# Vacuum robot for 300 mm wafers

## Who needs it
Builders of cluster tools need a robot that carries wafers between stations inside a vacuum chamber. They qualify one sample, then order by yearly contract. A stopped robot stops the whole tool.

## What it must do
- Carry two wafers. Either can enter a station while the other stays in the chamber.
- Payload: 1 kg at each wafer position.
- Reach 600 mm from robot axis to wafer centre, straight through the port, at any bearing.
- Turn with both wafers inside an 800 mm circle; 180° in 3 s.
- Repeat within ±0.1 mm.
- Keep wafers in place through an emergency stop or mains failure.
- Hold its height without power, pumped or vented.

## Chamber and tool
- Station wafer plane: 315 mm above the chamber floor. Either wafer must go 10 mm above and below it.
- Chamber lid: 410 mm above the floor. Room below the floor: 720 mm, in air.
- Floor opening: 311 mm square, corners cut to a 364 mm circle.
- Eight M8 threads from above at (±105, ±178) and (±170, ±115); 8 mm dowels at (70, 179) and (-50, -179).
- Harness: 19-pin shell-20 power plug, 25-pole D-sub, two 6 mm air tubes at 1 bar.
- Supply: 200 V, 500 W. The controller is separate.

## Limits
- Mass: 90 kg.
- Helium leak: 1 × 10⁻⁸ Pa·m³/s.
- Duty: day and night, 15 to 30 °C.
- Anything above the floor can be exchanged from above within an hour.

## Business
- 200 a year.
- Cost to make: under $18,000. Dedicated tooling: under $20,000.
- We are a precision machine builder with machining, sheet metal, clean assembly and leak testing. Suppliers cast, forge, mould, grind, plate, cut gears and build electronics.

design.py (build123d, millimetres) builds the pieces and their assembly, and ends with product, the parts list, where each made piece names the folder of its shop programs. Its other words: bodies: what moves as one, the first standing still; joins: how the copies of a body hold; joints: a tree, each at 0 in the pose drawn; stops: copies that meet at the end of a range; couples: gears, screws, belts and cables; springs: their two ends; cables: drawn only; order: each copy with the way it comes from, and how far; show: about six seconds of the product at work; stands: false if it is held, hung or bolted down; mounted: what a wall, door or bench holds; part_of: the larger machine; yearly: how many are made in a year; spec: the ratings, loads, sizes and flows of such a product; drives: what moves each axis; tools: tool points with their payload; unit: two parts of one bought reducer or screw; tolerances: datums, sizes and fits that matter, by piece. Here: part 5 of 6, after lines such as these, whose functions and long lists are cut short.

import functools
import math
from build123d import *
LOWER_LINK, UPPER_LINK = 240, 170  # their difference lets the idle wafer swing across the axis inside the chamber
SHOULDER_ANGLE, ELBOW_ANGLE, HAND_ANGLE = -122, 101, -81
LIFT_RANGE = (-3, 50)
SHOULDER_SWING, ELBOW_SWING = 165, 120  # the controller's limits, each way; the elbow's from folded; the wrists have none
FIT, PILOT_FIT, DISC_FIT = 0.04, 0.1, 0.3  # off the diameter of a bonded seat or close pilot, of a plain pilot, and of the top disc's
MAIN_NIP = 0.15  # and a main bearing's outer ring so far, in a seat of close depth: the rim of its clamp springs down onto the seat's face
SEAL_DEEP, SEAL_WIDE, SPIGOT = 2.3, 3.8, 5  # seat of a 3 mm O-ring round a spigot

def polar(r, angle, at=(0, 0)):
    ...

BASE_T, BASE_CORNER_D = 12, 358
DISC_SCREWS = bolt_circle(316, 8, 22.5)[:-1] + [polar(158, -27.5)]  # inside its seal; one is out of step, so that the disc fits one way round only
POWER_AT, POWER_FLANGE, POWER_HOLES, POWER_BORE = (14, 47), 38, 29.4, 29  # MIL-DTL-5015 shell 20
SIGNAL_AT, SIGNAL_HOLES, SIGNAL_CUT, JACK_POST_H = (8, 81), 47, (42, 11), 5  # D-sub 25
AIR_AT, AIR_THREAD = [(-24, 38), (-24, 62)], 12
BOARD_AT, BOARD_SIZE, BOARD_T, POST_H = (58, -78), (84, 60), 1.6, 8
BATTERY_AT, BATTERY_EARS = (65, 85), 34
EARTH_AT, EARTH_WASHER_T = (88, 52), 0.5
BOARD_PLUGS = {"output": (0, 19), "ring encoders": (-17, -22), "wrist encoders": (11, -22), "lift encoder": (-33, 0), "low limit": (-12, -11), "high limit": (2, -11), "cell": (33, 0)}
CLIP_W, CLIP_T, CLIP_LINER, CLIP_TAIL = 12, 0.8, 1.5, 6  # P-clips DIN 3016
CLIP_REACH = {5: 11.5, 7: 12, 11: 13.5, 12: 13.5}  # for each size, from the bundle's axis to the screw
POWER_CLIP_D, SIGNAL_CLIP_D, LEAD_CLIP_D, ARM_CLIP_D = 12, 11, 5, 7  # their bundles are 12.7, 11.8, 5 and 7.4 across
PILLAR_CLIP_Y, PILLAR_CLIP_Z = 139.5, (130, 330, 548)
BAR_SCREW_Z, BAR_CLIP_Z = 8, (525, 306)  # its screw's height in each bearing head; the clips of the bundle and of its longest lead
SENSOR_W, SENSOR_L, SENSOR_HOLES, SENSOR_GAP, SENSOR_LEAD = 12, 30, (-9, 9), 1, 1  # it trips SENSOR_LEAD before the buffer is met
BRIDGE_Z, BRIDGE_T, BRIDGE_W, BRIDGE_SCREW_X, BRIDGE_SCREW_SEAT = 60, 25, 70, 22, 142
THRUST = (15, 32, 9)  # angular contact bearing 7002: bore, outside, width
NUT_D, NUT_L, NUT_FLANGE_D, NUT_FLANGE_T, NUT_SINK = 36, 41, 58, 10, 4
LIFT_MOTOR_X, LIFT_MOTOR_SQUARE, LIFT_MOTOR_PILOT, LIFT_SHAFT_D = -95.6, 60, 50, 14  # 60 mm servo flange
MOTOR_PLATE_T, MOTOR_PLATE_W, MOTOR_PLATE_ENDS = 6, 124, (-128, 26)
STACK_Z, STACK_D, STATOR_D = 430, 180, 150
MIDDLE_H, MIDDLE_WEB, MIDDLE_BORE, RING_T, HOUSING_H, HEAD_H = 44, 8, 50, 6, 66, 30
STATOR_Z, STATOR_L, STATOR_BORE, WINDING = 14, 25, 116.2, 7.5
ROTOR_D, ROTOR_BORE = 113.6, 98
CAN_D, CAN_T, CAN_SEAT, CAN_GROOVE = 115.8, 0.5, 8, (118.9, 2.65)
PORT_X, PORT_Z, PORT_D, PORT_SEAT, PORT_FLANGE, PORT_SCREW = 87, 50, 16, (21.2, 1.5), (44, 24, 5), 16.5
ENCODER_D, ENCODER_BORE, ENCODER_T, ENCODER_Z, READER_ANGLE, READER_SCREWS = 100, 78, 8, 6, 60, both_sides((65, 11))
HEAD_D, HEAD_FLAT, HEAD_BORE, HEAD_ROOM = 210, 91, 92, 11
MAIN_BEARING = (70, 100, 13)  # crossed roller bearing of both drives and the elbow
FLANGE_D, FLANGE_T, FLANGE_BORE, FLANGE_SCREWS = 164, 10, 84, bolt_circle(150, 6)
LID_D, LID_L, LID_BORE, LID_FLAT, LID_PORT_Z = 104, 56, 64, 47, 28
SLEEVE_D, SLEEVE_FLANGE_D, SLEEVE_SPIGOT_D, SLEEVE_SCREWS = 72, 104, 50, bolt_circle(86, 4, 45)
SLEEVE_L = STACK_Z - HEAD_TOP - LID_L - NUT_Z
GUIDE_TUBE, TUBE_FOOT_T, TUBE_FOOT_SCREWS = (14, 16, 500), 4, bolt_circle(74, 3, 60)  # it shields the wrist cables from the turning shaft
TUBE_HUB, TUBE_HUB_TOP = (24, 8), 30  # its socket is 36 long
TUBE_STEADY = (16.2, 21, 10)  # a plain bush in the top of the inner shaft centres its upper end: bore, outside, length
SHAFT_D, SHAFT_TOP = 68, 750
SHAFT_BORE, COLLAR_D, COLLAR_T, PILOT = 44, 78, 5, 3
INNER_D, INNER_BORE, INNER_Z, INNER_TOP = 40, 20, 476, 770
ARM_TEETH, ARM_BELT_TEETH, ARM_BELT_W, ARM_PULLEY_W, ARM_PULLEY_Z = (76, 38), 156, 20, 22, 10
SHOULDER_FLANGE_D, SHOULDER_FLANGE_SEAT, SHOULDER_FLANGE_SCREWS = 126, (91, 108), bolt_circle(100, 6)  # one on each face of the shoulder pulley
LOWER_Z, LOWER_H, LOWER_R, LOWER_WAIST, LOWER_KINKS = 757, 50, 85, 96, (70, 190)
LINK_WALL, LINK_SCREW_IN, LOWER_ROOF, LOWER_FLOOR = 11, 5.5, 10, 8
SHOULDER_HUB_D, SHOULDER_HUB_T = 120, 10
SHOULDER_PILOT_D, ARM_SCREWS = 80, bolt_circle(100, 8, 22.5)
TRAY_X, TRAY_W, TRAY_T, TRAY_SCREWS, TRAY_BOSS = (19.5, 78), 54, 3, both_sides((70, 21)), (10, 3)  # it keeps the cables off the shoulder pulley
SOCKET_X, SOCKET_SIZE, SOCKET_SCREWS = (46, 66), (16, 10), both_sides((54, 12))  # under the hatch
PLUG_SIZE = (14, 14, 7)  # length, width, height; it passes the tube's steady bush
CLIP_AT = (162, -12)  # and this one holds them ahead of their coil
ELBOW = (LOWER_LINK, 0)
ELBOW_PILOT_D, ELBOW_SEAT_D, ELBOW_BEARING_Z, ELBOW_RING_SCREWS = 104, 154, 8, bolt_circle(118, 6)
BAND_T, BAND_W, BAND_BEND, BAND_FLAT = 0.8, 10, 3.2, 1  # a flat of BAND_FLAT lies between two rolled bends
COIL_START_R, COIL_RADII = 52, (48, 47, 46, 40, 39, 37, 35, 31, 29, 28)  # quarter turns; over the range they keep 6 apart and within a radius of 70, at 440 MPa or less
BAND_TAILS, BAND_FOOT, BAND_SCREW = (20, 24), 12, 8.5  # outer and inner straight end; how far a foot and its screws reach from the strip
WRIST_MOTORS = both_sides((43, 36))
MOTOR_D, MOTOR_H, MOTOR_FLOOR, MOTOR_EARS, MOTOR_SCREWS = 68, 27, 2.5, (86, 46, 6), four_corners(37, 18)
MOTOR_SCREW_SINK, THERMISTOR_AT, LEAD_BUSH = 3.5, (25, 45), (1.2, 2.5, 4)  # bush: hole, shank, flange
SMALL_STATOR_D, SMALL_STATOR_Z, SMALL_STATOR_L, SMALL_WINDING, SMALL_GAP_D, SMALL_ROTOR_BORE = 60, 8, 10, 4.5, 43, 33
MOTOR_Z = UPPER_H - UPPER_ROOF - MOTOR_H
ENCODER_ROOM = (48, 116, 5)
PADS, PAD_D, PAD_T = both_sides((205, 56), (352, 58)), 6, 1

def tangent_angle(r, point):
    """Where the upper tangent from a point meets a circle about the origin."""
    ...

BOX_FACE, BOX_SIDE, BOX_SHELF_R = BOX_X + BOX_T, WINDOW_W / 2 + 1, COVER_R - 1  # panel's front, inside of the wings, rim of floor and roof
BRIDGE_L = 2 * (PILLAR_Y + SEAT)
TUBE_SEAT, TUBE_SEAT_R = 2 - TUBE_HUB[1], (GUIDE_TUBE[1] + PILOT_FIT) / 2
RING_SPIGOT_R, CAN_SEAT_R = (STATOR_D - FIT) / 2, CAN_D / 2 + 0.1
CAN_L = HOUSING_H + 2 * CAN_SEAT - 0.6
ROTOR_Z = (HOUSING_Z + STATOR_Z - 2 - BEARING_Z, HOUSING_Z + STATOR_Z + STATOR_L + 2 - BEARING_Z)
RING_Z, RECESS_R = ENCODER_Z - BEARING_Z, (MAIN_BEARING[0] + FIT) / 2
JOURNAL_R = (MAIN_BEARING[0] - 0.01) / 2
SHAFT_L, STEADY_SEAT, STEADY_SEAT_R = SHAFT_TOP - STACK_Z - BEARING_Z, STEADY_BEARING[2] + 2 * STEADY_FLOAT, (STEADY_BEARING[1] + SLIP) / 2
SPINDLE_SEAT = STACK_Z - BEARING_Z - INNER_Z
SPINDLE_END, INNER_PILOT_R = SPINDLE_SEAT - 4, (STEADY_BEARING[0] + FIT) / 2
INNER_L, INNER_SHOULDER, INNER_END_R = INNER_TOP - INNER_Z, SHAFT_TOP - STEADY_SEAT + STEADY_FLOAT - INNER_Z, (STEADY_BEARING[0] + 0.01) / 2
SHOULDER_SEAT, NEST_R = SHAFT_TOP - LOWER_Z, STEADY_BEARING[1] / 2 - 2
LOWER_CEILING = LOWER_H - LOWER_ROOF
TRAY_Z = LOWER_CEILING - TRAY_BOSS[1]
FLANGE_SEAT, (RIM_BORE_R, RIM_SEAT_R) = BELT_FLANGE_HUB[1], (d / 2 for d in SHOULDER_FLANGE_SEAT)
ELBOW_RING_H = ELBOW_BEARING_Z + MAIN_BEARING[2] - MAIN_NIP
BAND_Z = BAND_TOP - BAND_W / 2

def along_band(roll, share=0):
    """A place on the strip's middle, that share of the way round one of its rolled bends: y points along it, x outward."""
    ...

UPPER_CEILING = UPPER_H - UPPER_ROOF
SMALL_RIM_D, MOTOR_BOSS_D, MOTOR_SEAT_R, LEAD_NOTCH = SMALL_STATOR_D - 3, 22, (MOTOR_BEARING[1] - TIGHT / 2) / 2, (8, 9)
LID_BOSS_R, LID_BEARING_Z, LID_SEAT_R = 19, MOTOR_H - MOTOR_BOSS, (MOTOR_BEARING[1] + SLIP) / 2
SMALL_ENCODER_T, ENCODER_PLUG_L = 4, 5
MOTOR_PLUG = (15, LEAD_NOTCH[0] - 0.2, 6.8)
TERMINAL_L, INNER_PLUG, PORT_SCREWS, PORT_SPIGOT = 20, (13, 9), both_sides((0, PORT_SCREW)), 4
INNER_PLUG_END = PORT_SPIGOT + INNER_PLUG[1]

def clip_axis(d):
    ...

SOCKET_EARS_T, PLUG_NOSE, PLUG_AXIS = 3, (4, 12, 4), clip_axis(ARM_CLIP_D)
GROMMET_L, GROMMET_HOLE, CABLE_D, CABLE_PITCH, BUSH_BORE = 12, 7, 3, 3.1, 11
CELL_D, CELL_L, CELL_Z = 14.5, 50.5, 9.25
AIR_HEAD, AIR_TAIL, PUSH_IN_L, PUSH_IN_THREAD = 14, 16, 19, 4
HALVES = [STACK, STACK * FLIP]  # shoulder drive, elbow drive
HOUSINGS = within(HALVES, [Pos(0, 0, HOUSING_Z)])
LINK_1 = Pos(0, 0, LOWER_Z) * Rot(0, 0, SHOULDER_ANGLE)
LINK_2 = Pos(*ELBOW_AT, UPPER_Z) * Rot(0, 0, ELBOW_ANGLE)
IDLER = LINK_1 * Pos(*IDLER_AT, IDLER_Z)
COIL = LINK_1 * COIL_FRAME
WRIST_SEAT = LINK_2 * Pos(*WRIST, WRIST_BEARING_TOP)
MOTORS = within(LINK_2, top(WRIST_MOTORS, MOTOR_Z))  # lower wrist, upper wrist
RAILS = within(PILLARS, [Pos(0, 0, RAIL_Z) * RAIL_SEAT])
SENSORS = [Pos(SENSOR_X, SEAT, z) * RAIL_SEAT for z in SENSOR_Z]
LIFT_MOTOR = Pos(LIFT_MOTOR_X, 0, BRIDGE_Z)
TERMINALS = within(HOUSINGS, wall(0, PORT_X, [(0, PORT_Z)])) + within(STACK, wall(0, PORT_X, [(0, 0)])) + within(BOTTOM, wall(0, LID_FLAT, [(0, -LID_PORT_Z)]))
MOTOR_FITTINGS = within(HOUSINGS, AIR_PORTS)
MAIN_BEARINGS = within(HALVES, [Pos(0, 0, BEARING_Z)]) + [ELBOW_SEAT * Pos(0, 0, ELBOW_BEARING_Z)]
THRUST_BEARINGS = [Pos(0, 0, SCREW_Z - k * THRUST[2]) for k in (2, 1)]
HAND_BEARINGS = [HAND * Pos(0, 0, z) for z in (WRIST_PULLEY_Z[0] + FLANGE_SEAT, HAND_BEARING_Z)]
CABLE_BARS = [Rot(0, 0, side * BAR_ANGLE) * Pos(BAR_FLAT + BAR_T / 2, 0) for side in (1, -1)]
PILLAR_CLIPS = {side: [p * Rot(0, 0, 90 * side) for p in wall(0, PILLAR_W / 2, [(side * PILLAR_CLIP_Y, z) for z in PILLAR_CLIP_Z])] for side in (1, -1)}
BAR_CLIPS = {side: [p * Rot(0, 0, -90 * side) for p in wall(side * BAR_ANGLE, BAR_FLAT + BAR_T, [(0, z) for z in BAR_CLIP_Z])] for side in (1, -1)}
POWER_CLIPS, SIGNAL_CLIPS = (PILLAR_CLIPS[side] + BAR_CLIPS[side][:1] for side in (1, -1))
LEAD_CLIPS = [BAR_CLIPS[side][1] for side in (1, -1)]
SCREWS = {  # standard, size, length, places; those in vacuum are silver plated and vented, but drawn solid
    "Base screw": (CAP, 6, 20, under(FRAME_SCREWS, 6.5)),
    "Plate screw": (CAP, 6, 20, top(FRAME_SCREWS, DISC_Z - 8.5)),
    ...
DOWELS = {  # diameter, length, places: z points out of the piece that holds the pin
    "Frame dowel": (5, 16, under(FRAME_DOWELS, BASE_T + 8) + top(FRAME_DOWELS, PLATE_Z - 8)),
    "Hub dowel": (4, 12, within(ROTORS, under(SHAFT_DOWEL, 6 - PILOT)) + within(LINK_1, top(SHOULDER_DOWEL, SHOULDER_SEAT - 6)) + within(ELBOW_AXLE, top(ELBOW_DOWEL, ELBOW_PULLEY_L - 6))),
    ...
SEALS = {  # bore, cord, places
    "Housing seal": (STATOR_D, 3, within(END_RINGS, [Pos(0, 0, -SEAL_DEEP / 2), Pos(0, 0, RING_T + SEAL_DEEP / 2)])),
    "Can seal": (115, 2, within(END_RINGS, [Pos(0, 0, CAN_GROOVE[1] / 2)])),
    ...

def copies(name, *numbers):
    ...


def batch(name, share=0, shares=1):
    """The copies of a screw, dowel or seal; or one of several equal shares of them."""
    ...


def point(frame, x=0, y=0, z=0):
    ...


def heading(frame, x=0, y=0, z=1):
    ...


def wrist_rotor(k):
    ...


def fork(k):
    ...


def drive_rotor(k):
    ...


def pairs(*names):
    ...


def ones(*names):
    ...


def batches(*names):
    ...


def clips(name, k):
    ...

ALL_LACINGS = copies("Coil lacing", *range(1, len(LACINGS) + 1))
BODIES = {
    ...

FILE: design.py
    "carriage": ones("Middle housing", "Ball nut", "Nut sleeve", "Bottom lid", "Bellows foot", "Shoulder stop", "Stop slider", "Tube foot", "Guide tube", "Tube grommet", "Tube bush")
    + pairs("Stop buffer", "Cable bar", "Lead clip band", "Lead clip liner") + clips("Power clip", 4) + clips("Signal clip", 4) + batches("Bar screw", "Bar clip screw")
    + pairs("Side plate", "Motor housing", "Can", "Drive stator", "Drive windings", "Bearing head", "Main bearing outer ring", "Bearing clamp", "Encoder reader")
    + [copy for name in ("End ring", "Rail carriage", "Hermetic terminal", "Motor fitting", "Side shim") for copy in copies(name, 1, 2, 3, 4)] + batch("Clamp screw", 0, 2)
    + batches("Slider screw", "Side plate screw", "Tie screw", "Flange screw", "Sleeve screw", "Ball nut screw", "Port screw", "Reader screw", "Stop screw", "Tube foot screw", "Housing seal", "Can seal", "Flange seal", "Port seal"),
    "lower link": ones("Lower link", "Outer shaft", "Steady bearing outer ring", "Shoulder hub", "Lower link plate", "Lower link cover", "Shoulder cap", "Elbow belt", "Idler stud", "Elbow ring", "Vent filter")
    + ones("Cable tray", "Arm socket", "Arm plug", "Coil band") + pairs("Clip band", "Clip liner", "Clip screw", "Elbow buffer", "Outer foot screw") + ALL_LACINGS
    + drive_rotor(1) + ["Hub dowel-3", "Main bearing outer ring-3", "Bearing clamp-3"] + batch("Clamp screw", 2, 4)
    + batches("Lower link screw", "Shoulder hub screw", "Arm screw", "Link plate screw", "Shoulder cap screw", "Elbow ring screw", "Idler screw, thread lock", "Tray screw", "Socket screw"),
    "inner shaft": ones("Inner shaft", "Inner spindle", "Steady bearing inner ring", "Tube steady", "Shoulder pulley") + pairs("Shoulder flange") + drive_rotor(2)
    + batches("Inner shaft screw", "Inner shaft dowel", "Shoulder flange screw"),
    "idler": ones("Idler roller"),
    "upper link": ones("Upper link", "Elbow pulley", "Elbow collar", "Upper link plate", "Upper link cover", "Wrist bearing outer ring", "Wrist clamp", "Elbow stop pin")
    + ones("Elbow flange", "Elbow grommet") + batches("Elbow flange screw", "Inner foot screw", "Link dowel")
    + ["Main bearing inner ring-3", "Hub dowel-4", "Vent filter-2"] + pairs("Wrist motor housing", "Wrist motor lid", "Wrist stator", "Wrist windings", "Wrist encoder", "Wrist belt", "Motor plug", "Motor wave washer", "Lead bush")
    + copies("Motor bearing outer ring", 1, 2, 3, 4) + batch("Clamp screw", 3, 4)
    + batches("Upper link screw", "Elbow screw", "Long collar screw", "Short collar screw", "Wrist motor screw", "Wrist encoder screw"),
    "lower wrist motor": wrist_rotor(1),
    "upper wrist motor": wrist_rotor(2),
    "lower hand": ones("Lower holder", "Lower wrist pulley", "Wrist bearing inner ring", "Hand wave washer") + pairs("Hand bearing outer ring") + batch("Lower hand screw") + fork(1),
    "upper hand": ones("Upper holder", "Upper wrist pulley", "Hand spacer") + pairs("Hand bearing inner ring") + batch("Upper hand screw") + fork(2),
}

JOINS = [  # glue in vacuum is a low-outgassing epoxy
    *([f"{a}-{k}", f"{b}-{k}", "glue"] for k in (1, 2) for a, b in (
        ("Drive stator", "Motor housing"), ("Drive rotor", "Rotor hub"), ("Encoder ring", "Rotor hub"), ("Wrist stator", "Wrist motor housing"),
        ("Wrist rotor", "Wrist motor shaft"), ("Encoder magnet", "Wrist motor shaft"), ("Wrist motor lid", "Wrist motor housing"), ("Motor plug", "Wrist motor housing"))),
    *([f"{pin}-{k}", f"{holder}", "press"] for pin, holders in (
        ("Frame dowel", 4 * ones("Pillar")), ("Hub dowel", ones("Outer shaft", "Inner spindle", "Outer shaft", "Elbow pulley")), ("Inner shaft dowel", 2 * ones("Inner shaft")),
        ("Hand dowel", ones("Lower wrist pulley", "Upper wrist pulley")), ("Fork dowel", 2 * ones("Lower holder") + 2 * ones("Upper holder")), ("Elbow stop pin", ones("Elbow collar")),
        ("Link dowel", 2 * ones("Upper link")), ("Tube steady", ones("Inner shaft")), ("Elbow buffer", 2 * ones("Elbow ring")), ("Chamber seal", ones("Mounting plate")),
        ("Elbow grommet", ones("Elbow collar")), ("Tube grommet", ones("Guide tube")), ("Tube bush", ones("Guide tube")), ("Lead bush", pairs("Wrist motor lid")), ("Arm plug", ones("Arm socket")),
        ("Steady bearing inner ring", ones("Inner shaft")), ("Motor bearing inner ring", 2 * ["Wrist motor shaft-1"] + 2 * ["Wrist motor shaft-2"]),
        ("Hand bearing outer ring", ones("Lower wrist pulley"))) for k, holder in enumerate(holders, 1)),
    *([f"Motor bearing outer ring-{2 * k - 1}", f"Wrist motor housing-{k}", "press"] for k in (1, 2)),
    *([lacing, "Coil band-1", "tie"] for lacing in ALL_LACINGS),
    *([f"Wafer pad-{k + 1}", f"Fork-{k // len(PADS) + 1}", "snap"] for k in range(2 * len(PADS))),
    ["Guide tube-1", "Tube foot-1", "glue"],
    ["Vent filter-1", "Lower link cover-1", "glue"],
    ["Vent filter-2", "Upper link cover-1", "glue"],
    ["Backup cell-1", "Battery holder-1", "snap"],
]

UP, DOWN = [0, 0, 1], [0, 0, -1]
FOLD = (ELBOW_ANGLE - SHOULDER_ANGLE) % 360 - 180  # how far the elbow stands from folded, as drawn


def hinge(name, on, moves, frame, swing=None):
    return {"name": name, "type": "hinge", "on": on, "moves": moves, "at": point(frame), "axis": UP, **({"range": swing} if swing else {})}


JOINTS = [
    {"name": "lift", "type": "slide", "on": "frame", "moves": "carriage", "at": point(RAILS[0]), "axis": UP, "range": list(LIFT_RANGE)},
    hinge("ball screw", "frame", "ball screw", THRUST_BEARINGS[1]),
    hinge("lift motor", "frame", "lift motor", LIFT_MOTOR),
    hinge("shoulder", "carriage", "lower link", MAIN_BEARINGS[0], [-SHOULDER_SWING, SHOULDER_SWING]),
    hinge("elbow", "lower link", "upper link", MAIN_BEARINGS[2], [-ELBOW_SWING - FOLD, ELBOW_SWING - FOLD]),
    hinge("inner shaft", "lower link", "inner shaft", Pos(0, 0, INNER_Z + INNER_SHOULDER)),
    hinge("idler", "lower link", "idler", IDLER),
    hinge("lower wrist", "upper link", "lower hand", WRIST_SEAT),
    hinge("upper wrist", "upper link", "upper hand", HAND_BEARINGS[1]),
    hinge("lower wrist motor", "upper link", "lower wrist motor", MOTORS[0]),
    hinge("upper wrist motor", "upper link", "upper wrist motor", MOTORS[1]),
]


def put(names, way, travel=400):
    return {"put": names, "from": way, "travel": travel}


def fit(name, share=0, shares=1, travel=400):
    """Screws, dowels or seals, each from the side that it points to."""
    steps = {}
    for copy in batch(name, share, shares):
        place = (SCREWS | DOWELS | SEALS)[name][-1][int(copy.rpartition("-")[2]) - 1]
        steps.setdefault(tuple(heading(place)), []).append(copy)
    return [put(names, list(way), travel) for way, names in steps.items()]


def put_round(names, *moves):
    return {"put": names, "path": [list(move) for move in moves]}


def slip_on(name):
    return {"put": [name], "in_place": "wound"}


def group(name, first, *steps):
    return {"group": name, "steps": [{"put": first}, *steps]}


def rings(name, k=1):
    return [f"{name} outer ring-{k}", f"{name} inner ring-{k}"]


def terminal(k):
    return [*fit("Port seal", k - 1, 4), put([f"Hermetic terminal-{k}"], [1, 0, 0]), *fit("Port screw", k - 1, 4)]


def motor_unit(k):
    """The stator, sealed in between housing, end rings and can."""
    out, back = heading(HALVES[k - 1]), heading(HALVES[k - 1], z=-1)
    return [
        *(group(f"end ring {n}", [f"End ring-{n}"], {"put": [f"Can seal-{n}"], "in_place": "opened"}) for n in (2 * k - 1, 2 * k)),  # the O-ring is folded into its groove
        group(f"motor {k}", [f"Motor housing-{k}"], put([f"Drive stator-{k}", f"Drive windings-{k}"], out), put([f"Housing seal-{4 * k - 3}"], back), put([f"@end ring {2 * k - 1}"], back),
              put([f"Can-{k}"], out), put([f"Housing seal-{4 * k - 1}"], out), put([f"@end ring {2 * k}"], out),
              *terminal(k), put([f"Motor fitting-{2 * k - 1}"], [1, 0, 0]), put([f"Motor fitting-{2 * k}"], [-1, 0, 0])),
    ]


def drive_unit(k, shaft):
    """Head, bearing, shaft and rotor go into the motor; then its reader is set to its ring."""
    out, back = heading(HALVES[k - 1]), heading(HALVES[k - 1], z=-1)
    stop = [group("stop", ones("Shoulder stop"), put(ones("Stop slider"), UP), put(pairs("Stop buffer"), UP)), put(["@stop"], DOWN), *fit("Stop screw")] * (k == 1)
    return [
        *motor_unit(k),
        group(f"rotor {k}", [f"Rotor hub-{k}"], put([f"Drive rotor-{k}"], back), put([f"Encoder ring-{k}"], back)),
        group(f"spindle {k}", [f"Bearing head-{k}"], put(rings("Main bearing", k), back), put([f"Bearing clamp-{k}"], back), *fit("Clamp screw", k - 1, 4), *stop, put([shaft], out),
              *fit("Hub dowel", k - 1, 4), put([f"@rotor {k}"], back), *fit("Rotor screw", k - 1, 2), put([f"Housing seal-{4 * k}"], back)),
        group(f"drive {k}", [f"@motor {k}"], put([f"@spindle {k}"], out), put([f"Encoder reader-{k}"], back), *fit("Reader screw", k - 1, 2)),
    ]


def pillar_unit(k):
    inward = heading(RAILS[k - 1])
    sensors = [put(pairs("Limit sensor"), inward), *fit("Sensor screw")] if k == 1 else []
    return group(f"pillar {k}", [f"Pillar-{k}"], put([f"Rail-{k}"], inward), *fit("Rail screw", k - 1, 2), put([f"Rail carriage-{2 * k - 1}"], UP, 500), put([f"Rail carriage-{2 * k}"], UP),
                 *sensors, put([f"Side plate-{k}"], inward), *fit("Slider screw", k - 1, 2))

def wrist_motor_unit(k):
    return [
        group(f"wrist rotor {k}", [f"Wrist motor shaft-{k}"], put([f"Wrist rotor-{k}"], DOWN), put(rings("Motor bearing", 2 * k - 1), DOWN), put(rings("Motor bearing", 2 * k), UP), put([f"Encoder magnet-{k}"], UP)),
        group(f"wrist motor {k}", [f"Wrist motor housing-{k}"], put([f"Wrist stator-{k}", f"Wrist windings-{k}"], UP), put([f"@wrist rotor {k}"], UP), put([f"Motor plug-{k}"], UP),
              put([f"Wrist motor lid-{k}"], UP), put([f"Lead bush-{k}"], UP), put([f"Motor wave washer-{k}"], UP), put([f"Wrist encoder-{k}"], UP),
              *fit("Wrist encoder screw", k - 1, 2), put([f"Wrist motor pulley-{k}"], DOWN), *fit("Wrist set screw, thread lock", k - 1, 2)),
    ]


def hand_unit(k, holder, *first):
    return group(f"hand {k}", [holder], *first, *fit("Fork dowel", k - 1, 2), put([f"Fork-{k}"], UP), put([f"Fork clamp-{k}"], UP), *fit("Fork screw", k - 1, 2), put(copies("Wafer pad", *range(4 * k - 3, 4 * k + 1)), UP))


ORDER = [
    {"put": ones("Middle housing")}, *drive_unit(2, "Inner spindle-1"), put(["Housing seal-6"], DOWN), put(["@drive 2"], DOWN), *fit("Tie screw", 1, 2),
    group("inner shaft", ones("Inner shaft"), *fit("Inner shaft dowel")), put(["@inner shaft"], UP), *fit("Inner shaft screw", 0, 2),
    # The flats of the two heads are laid on a surface plate before the tie screws are tightened.
    *drive_unit(1, "Outer shaft-1"), put(["Housing seal-2"], UP), put(["@drive 1"], UP), *fit("Tie screw", 0, 2), put(rings("Steady bearing"), UP), *terminal(3),
    # The wrist cables are drawn through their tube, and plugged to their terminal, while the lid is still open.
    group("guide tube", ones("Tube foot"), put(ones("Guide tube"), UP), put(ones("Tube grommet"), DOWN), put(ones("Tube bush"), UP)),
    group("lid", ones("Bottom lid"), put(["@guide tube"], UP), *fit("Tube foot screw"), *terminal(4)),
    *fit("Flange seal"), put(ones("Bellows foot", "Bellows", "Bellows top"), UP), put(["@lid"], DOWN, 600), *fit("Flange screw"), put(ones("Tube steady"), UP),
    *(put([f"Cable bar-{k}"], heading(bar, x=1, z=0)) for k, bar in enumerate(CABLE_BARS, 1)), *fit("Bar screw"),
    put(ones("Nut sleeve"), DOWN), *fit("Sleeve screw"), put(ones("Ball screw", "Ball nut"), DOWN), *fit("Ball nut screw"),
    group("bridge", ones("Screw bridge"), put(rings("Thrust bearing", 1), UP), put(rings("Thrust bearing", 2), UP), put(ones("Bearing cap"), UP), *fit("Cap screw"),
          *(put([f"Buffer stud-{k}", f"Buffer-{k}"], UP) for k in (1, 2))),
    put(["@bridge"], DOWN), put(ones("Screw spacer"), DOWN), put(ones("Lock nut"), DOWN), put(ones("Ball screw key"), [-1, 0, 0]),
    group("lift motor", ones("Motor plate"), put(ones("Lift motor", "Lift motor shaft"), UP), *fit("Lift motor screw"), put(ones("Lift motor key"), [-1, 0, 0]),
          put(ones("Lift motor pulley"), DOWN), *fit("Lift set screw, thread lock", 0, 2)),
    # The motor's plate is slid in for the belt, and drawn back before its screws are tightened.
    put(["@lift motor"], DOWN), *fit("Motor plate screw"), put(ones("Ball screw pulley"), DOWN), *fit("Lift set screw, thread lock", 1, 2), slip_on("Lift belt-1"),
    pillar_unit(1), put(["@pillar 1"], [0, -1, 0]), pillar_unit(2), put(["@pillar 2"], [0, 1, 0]), *fit("Bridge screw"),
    put(copies("Side shim", 1, 2, 3, 4), [1, 0, 0], 200), *fit("Side plate screw"), *fit("Frame dowel"),
    group("connector box", ones("Connector box"), put(ones("Power receptacle", "Signal socket"), [1, 0, 0]), *fit("Connector screw"),
          put(pairs("Jack post"), [1, 0, 0]), put(copies("Connector nut", *range(1, 7)), [-1, 0, 0]),
          *(put([f"Air fitting-{k}", f"Air fitting collar-{k}"], [1, 0, 0]) for k in (1, 2)), put(pairs("Air fitting nut"), [-1, 0, 0])),
    group("base", ones("Base plate"), put(copies("Standoff", 1, 2, 3, 4), UP), put(ones("Junction board"), UP), *fit("Board screw"),
          put(pairs("Box post"), UP), *fit("Box post screw"), put(["@connector box"], [1, 0, 0]), *fit("Box screw"),
          put(ones("Battery holder", "Earth terminal"), UP), *fit("Battery screw"), put(ones("Earth washer"), UP), *fit("Earth screw"), put(ones("Backup cell"), UP)),
    put(["@base"], DOWN), *fit("Base screw"),
    # The loops are cut to length with the lift at the top of its stroke, and clipped at both ends.
    *(put(clips(name, k), heading(place), 100) for name, places in (("Power clip", POWER_CLIPS), ("Signal clip", SIGNAL_CLIPS), ("Lead clip", LEAD_CLIPS)) for k, place in enumerate(places, 1)),
    *fit("Pillar clip screw"), *fit("Bar clip screw"),
    group("mounting plate", ones("Mounting plate"), *(put([f"Buffer stud-{k}", f"Buffer-{k}"], DOWN) for k in (3, 4)), put(ones("Chamber seal"), DOWN)),
    put(["@mounting plate"], UP), *fit("Plate screw"), *fit("Disc seal"),
    *fit("Bellows seal"), put(ones("Top disc"), UP), *(put_round([f"Disc screw-{k}"], (0, 0, -40), (x, y, 0)) for k, (x, y) in enumerate(DISC_SCREWS, 1)),
    *fit("Bellows screw"), put(pairs("Handle"), UP), *fit("Handle screw"), *fit("Hub dowel", 2, 4),
    *wrist_motor_unit(1), *wrist_motor_unit(2), hand_unit(1, "Lower holder-1", put(ones("Hand wave washer"), DOWN), put(rings("Hand bearing", 2), DOWN)), hand_unit(2, "Upper holder-1"),
    group("upper link", ones("Upper link"), put(["@wrist motor 1"], DOWN), put(["@wrist motor 2"], DOWN), *fit("Wrist motor screw"),
          put(rings("Wrist bearing"), UP), put(ones("Wrist clamp"), UP), *fit("Clamp screw", 3, 4),
          put(ones("Lower wrist pulley"), DOWN), *fit("Hand dowel", 0, 2), put(["@hand 1"], UP), *fit("Lower hand screw"), put(ones("Hand spacer"), DOWN), put(rings("Hand bearing", 1), DOWN),
          slip_on("Wrist belt-1"), put(["Belt flange-1"], DOWN), *fit("Belt flange screw", 0, 2),
          put(ones("Upper wrist pulley"), DOWN), *fit("Hand dowel", 1, 2), put(["@hand 2"], UP), *fit("Upper hand screw"),
          slip_on("Wrist belt-2"), put(["Belt flange-2"], DOWN), *fit("Belt flange screw", 1, 2),
          *fit("Link dowel"), put(ones("Upper link plate"), DOWN), group("collar", ones("Elbow collar"), put(ones("Elbow stop pin"), DOWN), put(ones("Elbow grommet"), UP)), put(["@collar"], DOWN),
          *fit("Long collar screw"), *fit("Short collar screw"),
          put(ones("Upper link cover"), DOWN), *fit("Upper link screw"), put(["Vent filter-2"], DOWN)),
    # The arm is finished on the bench, its belt set through the opening in the link's plate.
    group("arm", ones("Lower link"), put(ones("Elbow ring"), UP), *fit("Elbow ring screw"), put(rings("Main bearing", 3), UP), put(pairs("Elbow buffer"), UP), put(["Bearing clamp-3"], UP),
          *fit("Clamp screw", 2, 4), put(ones("Elbow pulley"), DOWN), *fit("Hub dowel", 3, 4), put(["@upper link"], UP), *fit("Elbow screw"),
          group("tray", ones("Cable tray"), put(ones("Arm socket"), UP), *fit("Socket screw")), put(["@tray"], DOWN), *fit("Tray screw"),
          put(clips("Clip", 1), DOWN), *fit("Clip screw", 0, 2),
          group("shoulder pulley", ones("Shoulder pulley"), put(["Shoulder flange-1"], UP), *fit("Shoulder flange screw", 0, 2)), put(["@shoulder pulley"], DOWN), slip_on("Elbow belt-1"),
          put(["Shoulder flange-2"], DOWN), *fit("Shoulder flange screw", 1, 2), put(ones("Elbow flange"), DOWN), *fit("Elbow flange screw"),
          put_round(ones("Idler stud", "Idler roller"), heading(LINK_1, y=12, z=0), (0, 0, -200)), *fit("Idler screw, thread lock"),
          group("link plate", ones("Shoulder hub"), put(ones("Lower link plate"), UP), *fit("Arm screw"), put(ones("Coil band"), UP), *fit("Outer foot screw")),
          put(["@link plate"], DOWN), *fit("Link plate screw"), *fit("Inner foot screw"), {"put": ALL_LACINGS, "in_place": "tied"},
          group("link cover", ones("Lower link cover"), put(["Vent filter-1"], DOWN)), put(["@link cover"], DOWN), *fit("Lower link screw")),
    # It goes on, and comes off, from above: two rings of screws, one plug and its clip, all under the shoulder cap. Shoulder and elbow are then zeroed with the pin.
    put(["@arm"], UP), *fit("Shoulder hub screw"), *fit("Inner shaft screw", 1, 2), put_round(ones("Arm plug"), heading(LINK_1, -5, z=0), (0, 0, 20), (300, 0, 0)),
    put_round(clips("Clip", 2), (0, 0, 20), (300, 0, 0)), *fit("Clip screw", 1, 2), put_round(ones("Shoulder cap"), (0, 0, 10), (300, 0, 0)), *fit("Shoulder cap screw"),
    put(ones("Front cover"), [1, 0, 0]), put(ones("Rear cover"), [-1, 0, 0]), put(copies("Seam strap", 1, 2, 3, 4), UP, 30), *fit("Lower cover screw"),
    put(["Upper cover-1"], [1, 0, 0]), put(["Upper cover-2"], [-1, 0, 0]), *fit("Upper cover screw"),
]


def bends(corners, frame, radius):
    """Place and heading at each end of a way's straight runs; a fourth number is that corner's own radius."""
    points = [(frame * Pos(*corner[:3])).position for corner in corners]
    ways = [(b - a).normalized() for a, b in zip(points, points[1:])]
    stops = [(points[0], ways[0])]
    for corner, place, before, after in zip(corners[1:], points[1:], ways, ways[1:]):
        back = (*corner, radius)[3] * math.tan(math.radians(before.get_angle(after) / 2))
        stops += [(place - before * back, before), (place + after * back, after)]
    return stops + [(points[-1], ways[-1])]


def strand(corners, frame, side, level):
    """One of four cables that run together, two by two."""
    stops, across = [], Vector(heading(frame, y=1, z=0))
    for place, way in bends(corners, frame, BUNDLE_BEND):
        before = stops[-1][1] if stops else way
        across -= (before + way) * across.dot(way) / (1 + before.dot(way))
        stops.append((place + (across * side + way.cross(across) * level) * CABLE_PITCH / 2, way))
    return stops


def laid(d, colour, *runs):
    return {"d": d, "finish": f"{colour} plastic", "through": [[body, *([round(v, 3) for v in vector] for vector in stop)] for body, stops in runs for stop in stops]}


def cable(d, colour, *runs):
    """From corner to corner, each bend of 3.2 diameters' radius."""
    return laid(d, colour, *((body, bends(corners, frame[0] if frame else Pos(), 3.2 * d)) for body, corners, *frame in runs))


def in_clip(place, d, lie=(0, 0), rise=0):
    """Where a cable passes an upright clip; lie: its distance from the bundle's axis, and its angle from the clip's outward side, away from the screw."""
    out, along = polar(*lie)
    x, y, z = point(place, -CLIP_REACH[d] - along, 0, clip_axis(d) + out)
    return x, y, z + rise


BUNDLE_CLIP_D = {1: POWER_CLIP_D, -1: SIGNAL_CLIP_D}
ARCH_TURN = 63  # the cables keep side by side over the arch, and so lie this much further round in the pillar's clips


def on_pillar(side, lie, z):
    x, y, _ = in_clip(PILLAR_CLIPS[side][0], BUNDLE_CLIP_D[side], (lie[0], lie[1] - ARCH_TURN))
    return x, y, z


def on_bar(side, lie, z):
    return *in_clip(BAR_CLIPS[side][0], BUNDLE_CLIP_D[side], lie)[:2], z


def from_receptacle(across, up, length):
    return [(BOX_FACE - 14 - back, POWER_AT[0] + across, POWER_AT[1] + up) for back in (0, length)]


def from_board(plug, z, across=0):
    x, y = (a + b for a, b in zip(BOARD_AT, BOARD_PLUGS[plug]))
    return [(x + across, y, BASE_T + POST_H + BOARD_T + 6), (x + across, y, z)]


def lift_loop(side, lie, start, z, end):
    """Up a pillar from the height z through its three clips, over a free arch of radius 45 that rolls with the lift, and down through the bar's clip."""
    return (("frame", [*start, on_pillar(side, lie, z), on_pillar(side, lie, PILLAR_CLIP_Z[-1] + CLIP_W / 2)]),
            ("carriage", [on_bar(side, lie, BAR_CLIP_Z[0] + CLIP_W / 2), *end(side, lie)]))


def to_terminal(k):
    x, _, z = point(TERMINALS[k - 1], z=TERMINAL_L)
    return lambda side, lie: [on_bar(side, lie, min(z, BAR_CLIP_Z[0] - 25)), (x + 27, 0, z), (x, 0, z)]


def to_fitting(k):
    x, _, z = point(MOTOR_FITTINGS[k - 1], z=PUSH_IN_THREAD)
    return lambda side, lie: [on_bar(side, lie, z), (x + 54, 0, z), (x, 0, z)]


def to_lid_terminal(side, lie):
    """Through the bar's lower clip."""
    (u, v, height), (x, _, z) = in_clip(BAR_CLIPS[side][1], LEAD_CLIP_D), point(TERMINALS[3], z=TERMINAL_L)
    return [on_bar(side, lie, height + 36), (u, v, height + 12), (u, v, z), (x + 30, 4 * side, z), (x, 4 * side, z)]


BUNDLE_BEND, CABLE_BEND, SOCKET_Z = 12, 3.2 * CABLE_D, TRAY_Z + PLUG_AXIS


def to_arm_plug(colour, side, level):
    """From the lid's terminal up the guide tube, whose length takes the shoulder's twist, 310 degrees a metre each way, and through the tray's clip."""
    x, _, z = point(TERMINALS[3], z=-INNER_PLUG_END)
    return laid(CABLE_D, colour, ("carriage", strand([(x, 0, z), (0, 0, z), (0, 0, z + 30)], Pos(), side, level)),
                ("lower link", strand([(0, 0, 20), (0, 0, SOCKET_Z), (SOCKET_X[0] - PLUG_SIZE[0], 0, SOCKET_Z)], LINK_1, -level, side)))


def coil(rise):
    """Along the band's inner face, that far above its middle, then in to the elbow's bore and up. It is drawn at rest"""
    inset, z = (BAND_T + CABLE_D) / 2, BAND_Z + rise
    places = [Pos(COIL_START_R, 4 - BAND_TAILS[0])] + [along_band(k, step / 4) for k in range(len(COIL_RADII)) for step in range(4)]
    turn = along_band(len(COIL_RADII)) * Pos(-inset - CABLE_BEND, 0, z)  # the middle of the bend that leaves the band for the axis
    axis = turn.inverse().position
    leave = (-tangent_angle(CABLE_BEND, (axis.X, -axis.Y))) % 360
    run = math.sqrt(axis.X**2 + axis.Y**2 - CABLE_BEND**2) + 3.5 - rise
    places = [place * Pos(-inset, 0, z) for place in places] + [turn * Rot(0, 0, leave * step / 3) * Pos(CABLE_BEND, 0) for step in range(3)]
    stops = [(Vector(point(COIL * place)), Vector(heading(COIL * place, y=1, z=0))) for place in places]
    return stops + bends([(CABLE_BEND, 0, 0), (CABLE_BEND, run, 0), (CABLE_BEND, run, 20)], COIL * turn * Rot(0, 0, leave), CABLE_BEND)


def from_arm_socket(colour, side, level, end):
    """Over the tray, through the clip, down to the coil's band, on which the four lie one above another, and up through the elbow's grommet."""
    (x, y), z, u, v = CLIP_AT, LOWER_CEILING - PLUG_AXIS, level * CABLE_PITCH / 2, side * CABLE_PITCH / 2
    down = (x + CLIP_W / 2 + BUNDLE_BEND, y)
    way = [(SOCKET_X[1], 0, SOCKET_Z), (TRAY_X[1] + 5, 0, SOCKET_Z), (x - 16, y, z), (*down, z), (*down, BAND_Z), (*polar(BUNDLE_BEND + 0.5, -48, down), BAND_Z)]
    return laid(CABLE_D, colour, ("lower link", strand(way, LINK_1, side, -level)[:-1] + coil(-(side + level / 2) * CABLE_PITCH)),
                ("upper link", bends([(u, v, PILOT - GROMMET_L - 2), (u, v, 16), *end], LINK_2, CABLE_BEND)))


def to_wrist_motor(side):
    (x, y), z = WRIST_MOTORS[side < 0], MOTOR_Z + MOTOR_H - LEAD_NOTCH[1] + MOTOR_PLUG[2] / 2
    return [(-25, side * 20, 30), (-25, y, z), (x - MOTOR_EARS[0] / 2, y, z)]


def to_wrist_encoder(side):
    (x, y), z = WRIST_MOTORS[side < 0], UPPER_CEILING + ENCODER_ROOM[2] / 2
    return [(-11, side * 2, 34), (-11, side * 2, z), (x, side * 2, z), (x, y - side * (LID_BOSS_R + ENCODER_PLUG_L), z)]


def to_sensor(k, lie, z):
    """Up the signal bundle from the height z, and into the sensor's lower end."""
    x, y, end = point(SENSORS[k], y=SENSOR_L / 2, z=SENSOR_W / 2)
    u, v, _ = on_pillar(-1, lie, 0)
    return [(u, v, z), *([(u, v, end - 24)] if k else [(u, v, end - 100), (u, y + 12, end - 64)]), (x, y, end - 8), (x, y, end)]


PIN_X = PORT_X - INNER_PLUG_END
READER_LEAD = [(*polar(15, READER_ANGLE - 90, polar(60, READER_ANGLE)), 9), (56, 36, 9), (54, 12, 9), (63, 2.5, 2.5), (PIN_X, 2.5, 2.5)]
WINDING_TOP = STATOR_Z + STATOR_L + WINDING
THERMISTOR_LEAD = [(*polar(r, THERMISTOR_AT[1]), z) for r, z in ((THERMISTOR_AT[0], SMALL_STATOR_Z + SMALL_STATOR_L + SMALL_WINDING), (THERMISTOR_AT[0], MOTOR_H + 3), (LID_BOSS_R, MOTOR_H + 3))]
AIR_LINK = [point(MOTOR_FITTINGS[k], z=out) for k, out in ((1, PUSH_IN_THREAD), (1, PUSH_IN_L + 22), (3, PUSH_IN_L + 22), (3, PUSH_IN_THREAD))]

# The controller has a cabinet of its own: 208 V single phase, a breaker, a fuse for each rail, five servo amplifiers, and a two-channel stop relay.
# Stop     category 1: the amplifiers ramp every axis down, the empty arm within 27 degrees at 20 N m; 1 s later the relay cuts their power and drops the lift brake.
#          With a wafer the ramp is 0.5 s on every axis, for the stop button too: 5 N m and 24 degrees at the stretched shoulder, 0.3 g at the wafer with the centripetal part.
#          When the mains fail, buffers on the bus and the 24 V carry the same ramps. Normally closed relays then put braking resistors on the four arm motors,
#          sized for at most 0.3 g at the wafer (4 N m at the shoulder at 95 degrees a second), so that it stays on its pads if an amplifier trips too.
# Speeds   with a wafer on its pads, which hold 0.35 g, the controller keeps to 95 degrees a second at the shoulder, 140 at a wrist, and to 1.1 m/s and 0.2 g centripetal at the wafer;
#          it begins each ramp so far ahead of an axis's limit that the rubber stops are met only after a fault
# Rails    200 V three phase from the amplifiers, on the power receptacle (13 A a pin): lift 1.6 A (peak 4.8), shoulder and elbow 2.5 A each (peak 7)
#          48 V three phase, too low to strike a glow while the chamber is pumped down, on the same receptacle: wrists 1.5 A each (peak 4.2)
#          24 V from the controller: lift brake 0.3 A on the power receptacle, limit sensors 0.04 A on the signal socket
#          5 V from the controller, 0.75 A on the signal socket: five encoders, through the junction board
#          3.6 V from the backup cell, 0.1 mA, through a diode on the board: the turn counts of the lift and wrist encoders
# Lift     amplifier 1 and brake output - receptacle - orange 6 mm cable - motor's plug; encoder - green 4 mm cable - board
# Shoulder amplifier 2 - receptacle - orange 5 mm cable - terminal 1 - windings; reader 1 - terminal 3 - green 5 mm cable - board
# Elbow    amplifier 3 - receptacle - orange 5 mm cable - terminal 2 - windings; reader 2 - terminal 3 - the same green cable
# Wrists   amplifiers 4 and 5 - receptacle - orange 5 mm cable - terminal 4 - a red PTFE torsion cable each - arm plug and socket - motor plug - windings
#          encoders - their plugs - a white PTFE torsion cable each - arm socket and plug - terminal 4 - green 5 mm cable - board
#          each winding's thermistor - white 1 mm lead - its encoder, which reports it with the position; the amplifier trips at 80 deg C
# Limits   two sensors - grey 2.5 mm cables - board; board - black 6 mm cable - signal socket - the controller's encoder and limit inputs
# Earth    receptacle - green 2.5 mm wire - screw on the base plate - bare pillars - covers and flange; a core of each orange cable earths its motor's housing
# Air      the blue ones are 6 mm tubes: cooling air at 1 bar - upper bulkhead - shoulder stator's room - elbow stator's room - lower bulkhead, to the exhaust
CABLES = [
    cable(5, "orange", *lift_loop(1, (3.9, -50), from_receptacle(7, -7, 22), POWER_AT[1] - 7, to_terminal(1))),
    cable(5, "orange", *lift_loop(1, (3.9, 229), from_receptacle(7, 0, 30), POWER_AT[1], to_terminal(2))),
    cable(5, "orange", *lift_loop(1, (3.9, 148), from_receptacle(7, 7, 22), POWER_AT[1] + 7, to_lid_terminal)),
    cable(6, "orange", ("frame", from_receptacle(-4, 7, 38) + [(55, 75, BRIDGE_Z + 60), (LIFT_MOTOR_X, 75, BRIDGE_Z + 60), (LIFT_MOTOR_X, 42, BRIDGE_Z + 60)])),
    cable(2.5, "green", ("frame", from_receptacle(-4, -8, BOX_FACE - 14 - EARTH_AT[0]) + [(EARTH_AT[0], POWER_AT[0] - 4, BASE_T + 2), (EARTH_AT[0], EARTH_AT[1] - 17, BASE_T + 2)])),
    cable(5, "green", *lift_loop(-1, (3.4, -69), from_board("ring encoders", 44), 50, to_terminal(3))),
    cable(5, "green", *lift_loop(-1, (3.4, 183), from_board("wrist encoders", 60), 76, to_lid_terminal)),
    cable(4, "green", ("frame", from_board("lift encoder", 46) + [(-60, BOARD_AT[1], 46), (LIFT_MOTOR_X, BOARD_AT[1], BRIDGE_Z + 90), (LIFT_MOTOR_X, -42, BRIDGE_Z + 90)])),
    cable(2.5, "grey", ("frame", from_board("low limit", 100) + to_sensor(0, (4.6, 127), 112))),
    cable(2.5, "grey", ("frame", from_board("high limit", 75) + [(31, -112, 96)] + to_sensor(1, (4.6, 237), 110))),
    cable(6, "black", ("frame", from_board("output", SIGNAL_AT[1]) + [(90, SIGNAL_AT[0] - 8, SIGNAL_AT[1]), (BOX_FACE - 8, SIGNAL_AT[0] - 8, SIGNAL_AT[1])])),
    *(cable(1.5, colour, ("frame", from_board("cell", 38, side) + [(80 + side, -25, 38), (80 + side, 0, 18), (80 + side, 64 - side, 18), (104 + side, 70 - side, 18), (104 + side, BATTERY_AT[1] + side, 18),
                                                                    (BATTERY_AT[0] + CELL_L / 2 + 3, BATTERY_AT[1] + side, 18)])) for side, colour in ((-1, "red"), (1, "black"))),
    cable(6, "blue", *lift_loop(1, (3.4, 49), [(BOX_FACE - AIR_TAIL + 6, *AIR_AT[1]), (48, *AIR_AT[1]), (48, 50, 66), (84, 100, 70)], 70, to_fitting(1))),
    cable(6, "blue", ("carriage", AIR_LINK)),
    cable(6, "blue", *lift_loop(-1, (2.9, 57), [(BOX_FACE - AIR_TAIL + 6, *AIR_AT[0]), (86, *AIR_AT[0]), (86, -104, 90)], 96, to_fitting(3))),
    *(cable(2, "white", ("carriage", [(*polar(66, 30), WINDING_TOP), (*polar(66, 30), PORT_Z + 4), (66, 2.5, PORT_Z + 2.5), (PIN_X, 2.5, PORT_Z + 2.5)], housing)) for housing in HOUSINGS),
    *(cable(2.5, "white", ("carriage", READER_LEAD, half)) for half in HALVES),
    *(cable(1, "white", ("upper link", THERMISTOR_LEAD, motor)) for motor in MOTORS),
    *(way for colour, level, end in (("red", -1, to_wrist_motor), ("white", 1, to_wrist_encoder)) for side in (1, -1)
      for way in (to_arm_plug(colour, side, level), from_arm_socket(colour, side, level, end(side)))),
]


def reach(fork_no, radius, bearing_angle, lift):
    """The joints' values that put the wrist at that radius, with one fork pointing outward and the other turned aside.

    This is for the show only: in the chamber the idle fork must point from the wrist across the axis, or its wafer meets the wall.
    """
    bend = math.degrees(math.acos((LOWER_LINK**2 + UPPER_LINK**2 - radius**2) / (2 * LOWER_LINK * UPPER_LINK)))
    lead = math.degrees(math.acos((LOWER_LINK**2 + radius**2 - UPPER_LINK**2) / (2 * LOWER_LINK * radius)))
    shoulder, elbow = bearing_angle + lead - SHOULDER_ANGLE, bend - FOLD
    wrist = bearing_angle - HAND_ANGLE - shoulder - elbow
    return {name: round(value, 1) for name, value in (("lift", lift), ("shoulder", shoulder), ("elbow", elbow), ("lower wrist", wrist + 80 * (fork_no != 1)), ("upper wrist", wrist + 80 * (fork_no != 2)))}


SHOW = [(reach(1, 140, -160, 10), 0.9), (reach(1, 240, -160, 10), 0.4), (reach(1, 350, -160, 10), 0.4), (reach(1, 350, -160, 45), 0.6), (reach(1, 240, -160, 45), 0.5), (reach(1, 140, -160, 45), 0.5),
        (reach(2, 140, -230, 5), 0.9), (reach(2, 300, -230, 5), 0.7), (reach(2, 300, -230, 25), 0.4), (dict.fromkeys(reach(1, 140, 0, 0), 0), 1.6)]


def fits(face, *sizes):
    """The face that a piece stands on, and its round fits: diameter, height, band, and where the axis is if it is not the piece's own. Bearing seats are finer."""
    features = [{"at": [x, y + d / 2, z], "size": band, **({"ra": 0.8} if band.lower().startswith("js") else {})} for d, z, band, *axis in sizes for x, y in axis or [(0, 0)]]
    return {"general": "ISO 2768-mK", "datums": [list(face)], "features": features}


def bore(d, z, *axis):
    """A seat that is drawn at its nominal size."""
    return d, z, "H7", *axis


def spigot(d, z, play=PILOT_FIT):
    return d - play, z, "h7" if play < PILOT_FIT else "h9"


def with_main_seat(bands, face, floor):
    """The heights of the face and of the floor of a main bearing's seat, which set its nip."""
    planes = [{"at": [0, MAIN_BEARING[1] / 2 + out, z], "place": 0.02} for out, z in ((2, face), (-2, floor))]
    return bands | {"features": bands["features"] + planes}


MAIN_JOURNAL, COLLAR_FACE = (2 * JOURNAL_R, MAIN_BEARING[2] / 2, "js6"), (COLLAR_D / 2 - 2, 0, MAIN_BEARING[2])
TOLERANCES = {  # a fit whose play or press is drawn into its size has a band about that size
    "End ring": fits((STACK_D / 2 - 8, 0, 0), (2 * RING_SPIGOT_R, -SPIGOT / 2, "h6"), (2 * RING_SPIGOT_R, RING_T + SPIGOT / 2, "h6"), (2 * CAN_SEAT_R, -SPIGOT / 2, "H8")),
    "Can": fits((CAN_D / 2 - 0.4, 0, 0), (CAN_D, CAN_L / 2, "h8")),
    "Middle housing": fits((STACK_D / 2 - 8, 0, MIDDLE_H / 2), bore(STATOR_D, SPIGOT - MIDDLE_H / 2), bore(STATOR_D, MIDDLE_H / 2 - SPIGOT)),
    "Motor housing": fits((STACK_D / 2 - 8, 0, 0), bore(STATOR_D, SPIGOT), bore(STATOR_D, HOUSING_H - SPIGOT)),
    "Bearing head": with_main_seat(fits((STACK_D / 2, 0, 0), bore(STATOR_D, SPIGOT), bore(MAIN_BEARING[1], HEAD_ROOM + MAIN_BEARING[2] / 2), (HEAD_BORE, HEAD_H - SPIGOT, "H8")),
                                   HEAD_ROOM + MAIN_NIP, HEAD_ROOM + MAIN_BEARING[2]),
    "Rotor hub": fits((COLLAR_D / 2 - 2, 0, 0), (2 * RECESS_R, -PILOT / 2, "JS7"), spigot(ROTOR_BORE, sum(ROTOR_Z) / 2, FIT), spigot(ENCODER_BORE, RING_Z + ENCODER_T / 2, FIT)),
    "Outer shaft": fits(COLLAR_FACE, MAIN_JOURNAL, (2 * STEADY_SEAT_R, SHAFT_L - STEADY_SEAT / 2, "JS7"), spigot(SHAFT_D, SHAFT_L - 2)),
    "Inner spindle": fits(COLLAR_FACE, MAIN_JOURNAL, (2 * INNER_PILOT_R, SPINDLE_SEAT - 2, "JS7")),
    "Inner shaft": fits((INNER_D / 2 - 1, 0, INNER_SHOULDER), (2 * INNER_END_R, 3, "js6"), (2 * INNER_END_R, INNER_SHOULDER + 3, "js6"), (TUBE_STEADY[1], INNER_L - TUBE_STEADY[2] / 2, "H7")),
    "Screw bridge": fits((0, BRIDGE_L / 4, BRIDGE_T), bore(THRUST[1], BRIDGE_T - THRUST[2])),
    "Motor plate": fits((-40, 40, MOTOR_PLATE_T), (LIFT_MOTOR_PILOT, MOTOR_PLATE_T / 2, "H8", (LIFT_MOTOR_X, 0))),
    "Nut sleeve": fits((SLEEVE_D / 2, 0, SLEEVE_L), bore(NUT_D, NUT_L / 2), spigot(SLEEVE_SPIGOT_D, SLEEVE_L + 1)),
    "Bottom lid": fits((0, FLANGE_D / 2 - 4, 0), spigot(HEAD_BORE, SPIGOT / 2), (FLANGE_BORE, 0, "H9"), (SLEEVE_SPIGOT_D, PILOT / 2 - LID_L, "H9")),
    "Tube foot": fits((0, FLANGE_BORE / 2 - 4, 0), spigot(FLANGE_BORE, TUBE_FOOT_T / 2), (2 * TUBE_SEAT_R, TUBE_HUB_TOP / 2, "H9")),
    "Shoulder hub": fits((SHOULDER_HUB_D / 2 - 4, 0, 0), (SHAFT_D, SHOULDER_SEAT - 1, "H8"), spigot(SHOULDER_PILOT_D, LOWER_FLOOR / 2)),
    "Shoulder pulley": fits((0, RIM_BORE_R - 4, 0), (2 * INNER_PILOT_R, 0, "JS7"), (2 * RIM_SEAT_R, FLANGE_SEAT / 2, "H9"), (2 * RIM_SEAT_R, ARM_PULLEY_W - FLANGE_SEAT / 2, "H9")),
    "Shoulder flange": fits((SHOULDER_FLANGE_D / 2 - 4, 0, 0), spigot(2 * RIM_SEAT_R, FLANGE_SEAT / 2)),
    "Lower link plate": fits((SHOULDER_HUB_D / 2 - 4, 0, 0), (SHOULDER_PILOT_D, LOWER_FLOOR / 2, "H9")),
    "Lower link": fits((LOWER_LINK / 2, 0, LOWER_H), (ELBOW_PILOT_D, LOWER_H - PILOT, "H9", ELBOW)),
    "Elbow ring": with_main_seat(fits((ELBOW_SEAT_D / 2, 0, 0), bore(MAIN_BEARING[1], ELBOW_BEARING_Z + MAIN_BEARING[2] / 2), spigot(ELBOW_PILOT_D, -1)), ELBOW_RING_H, ELBOW_BEARING_Z),
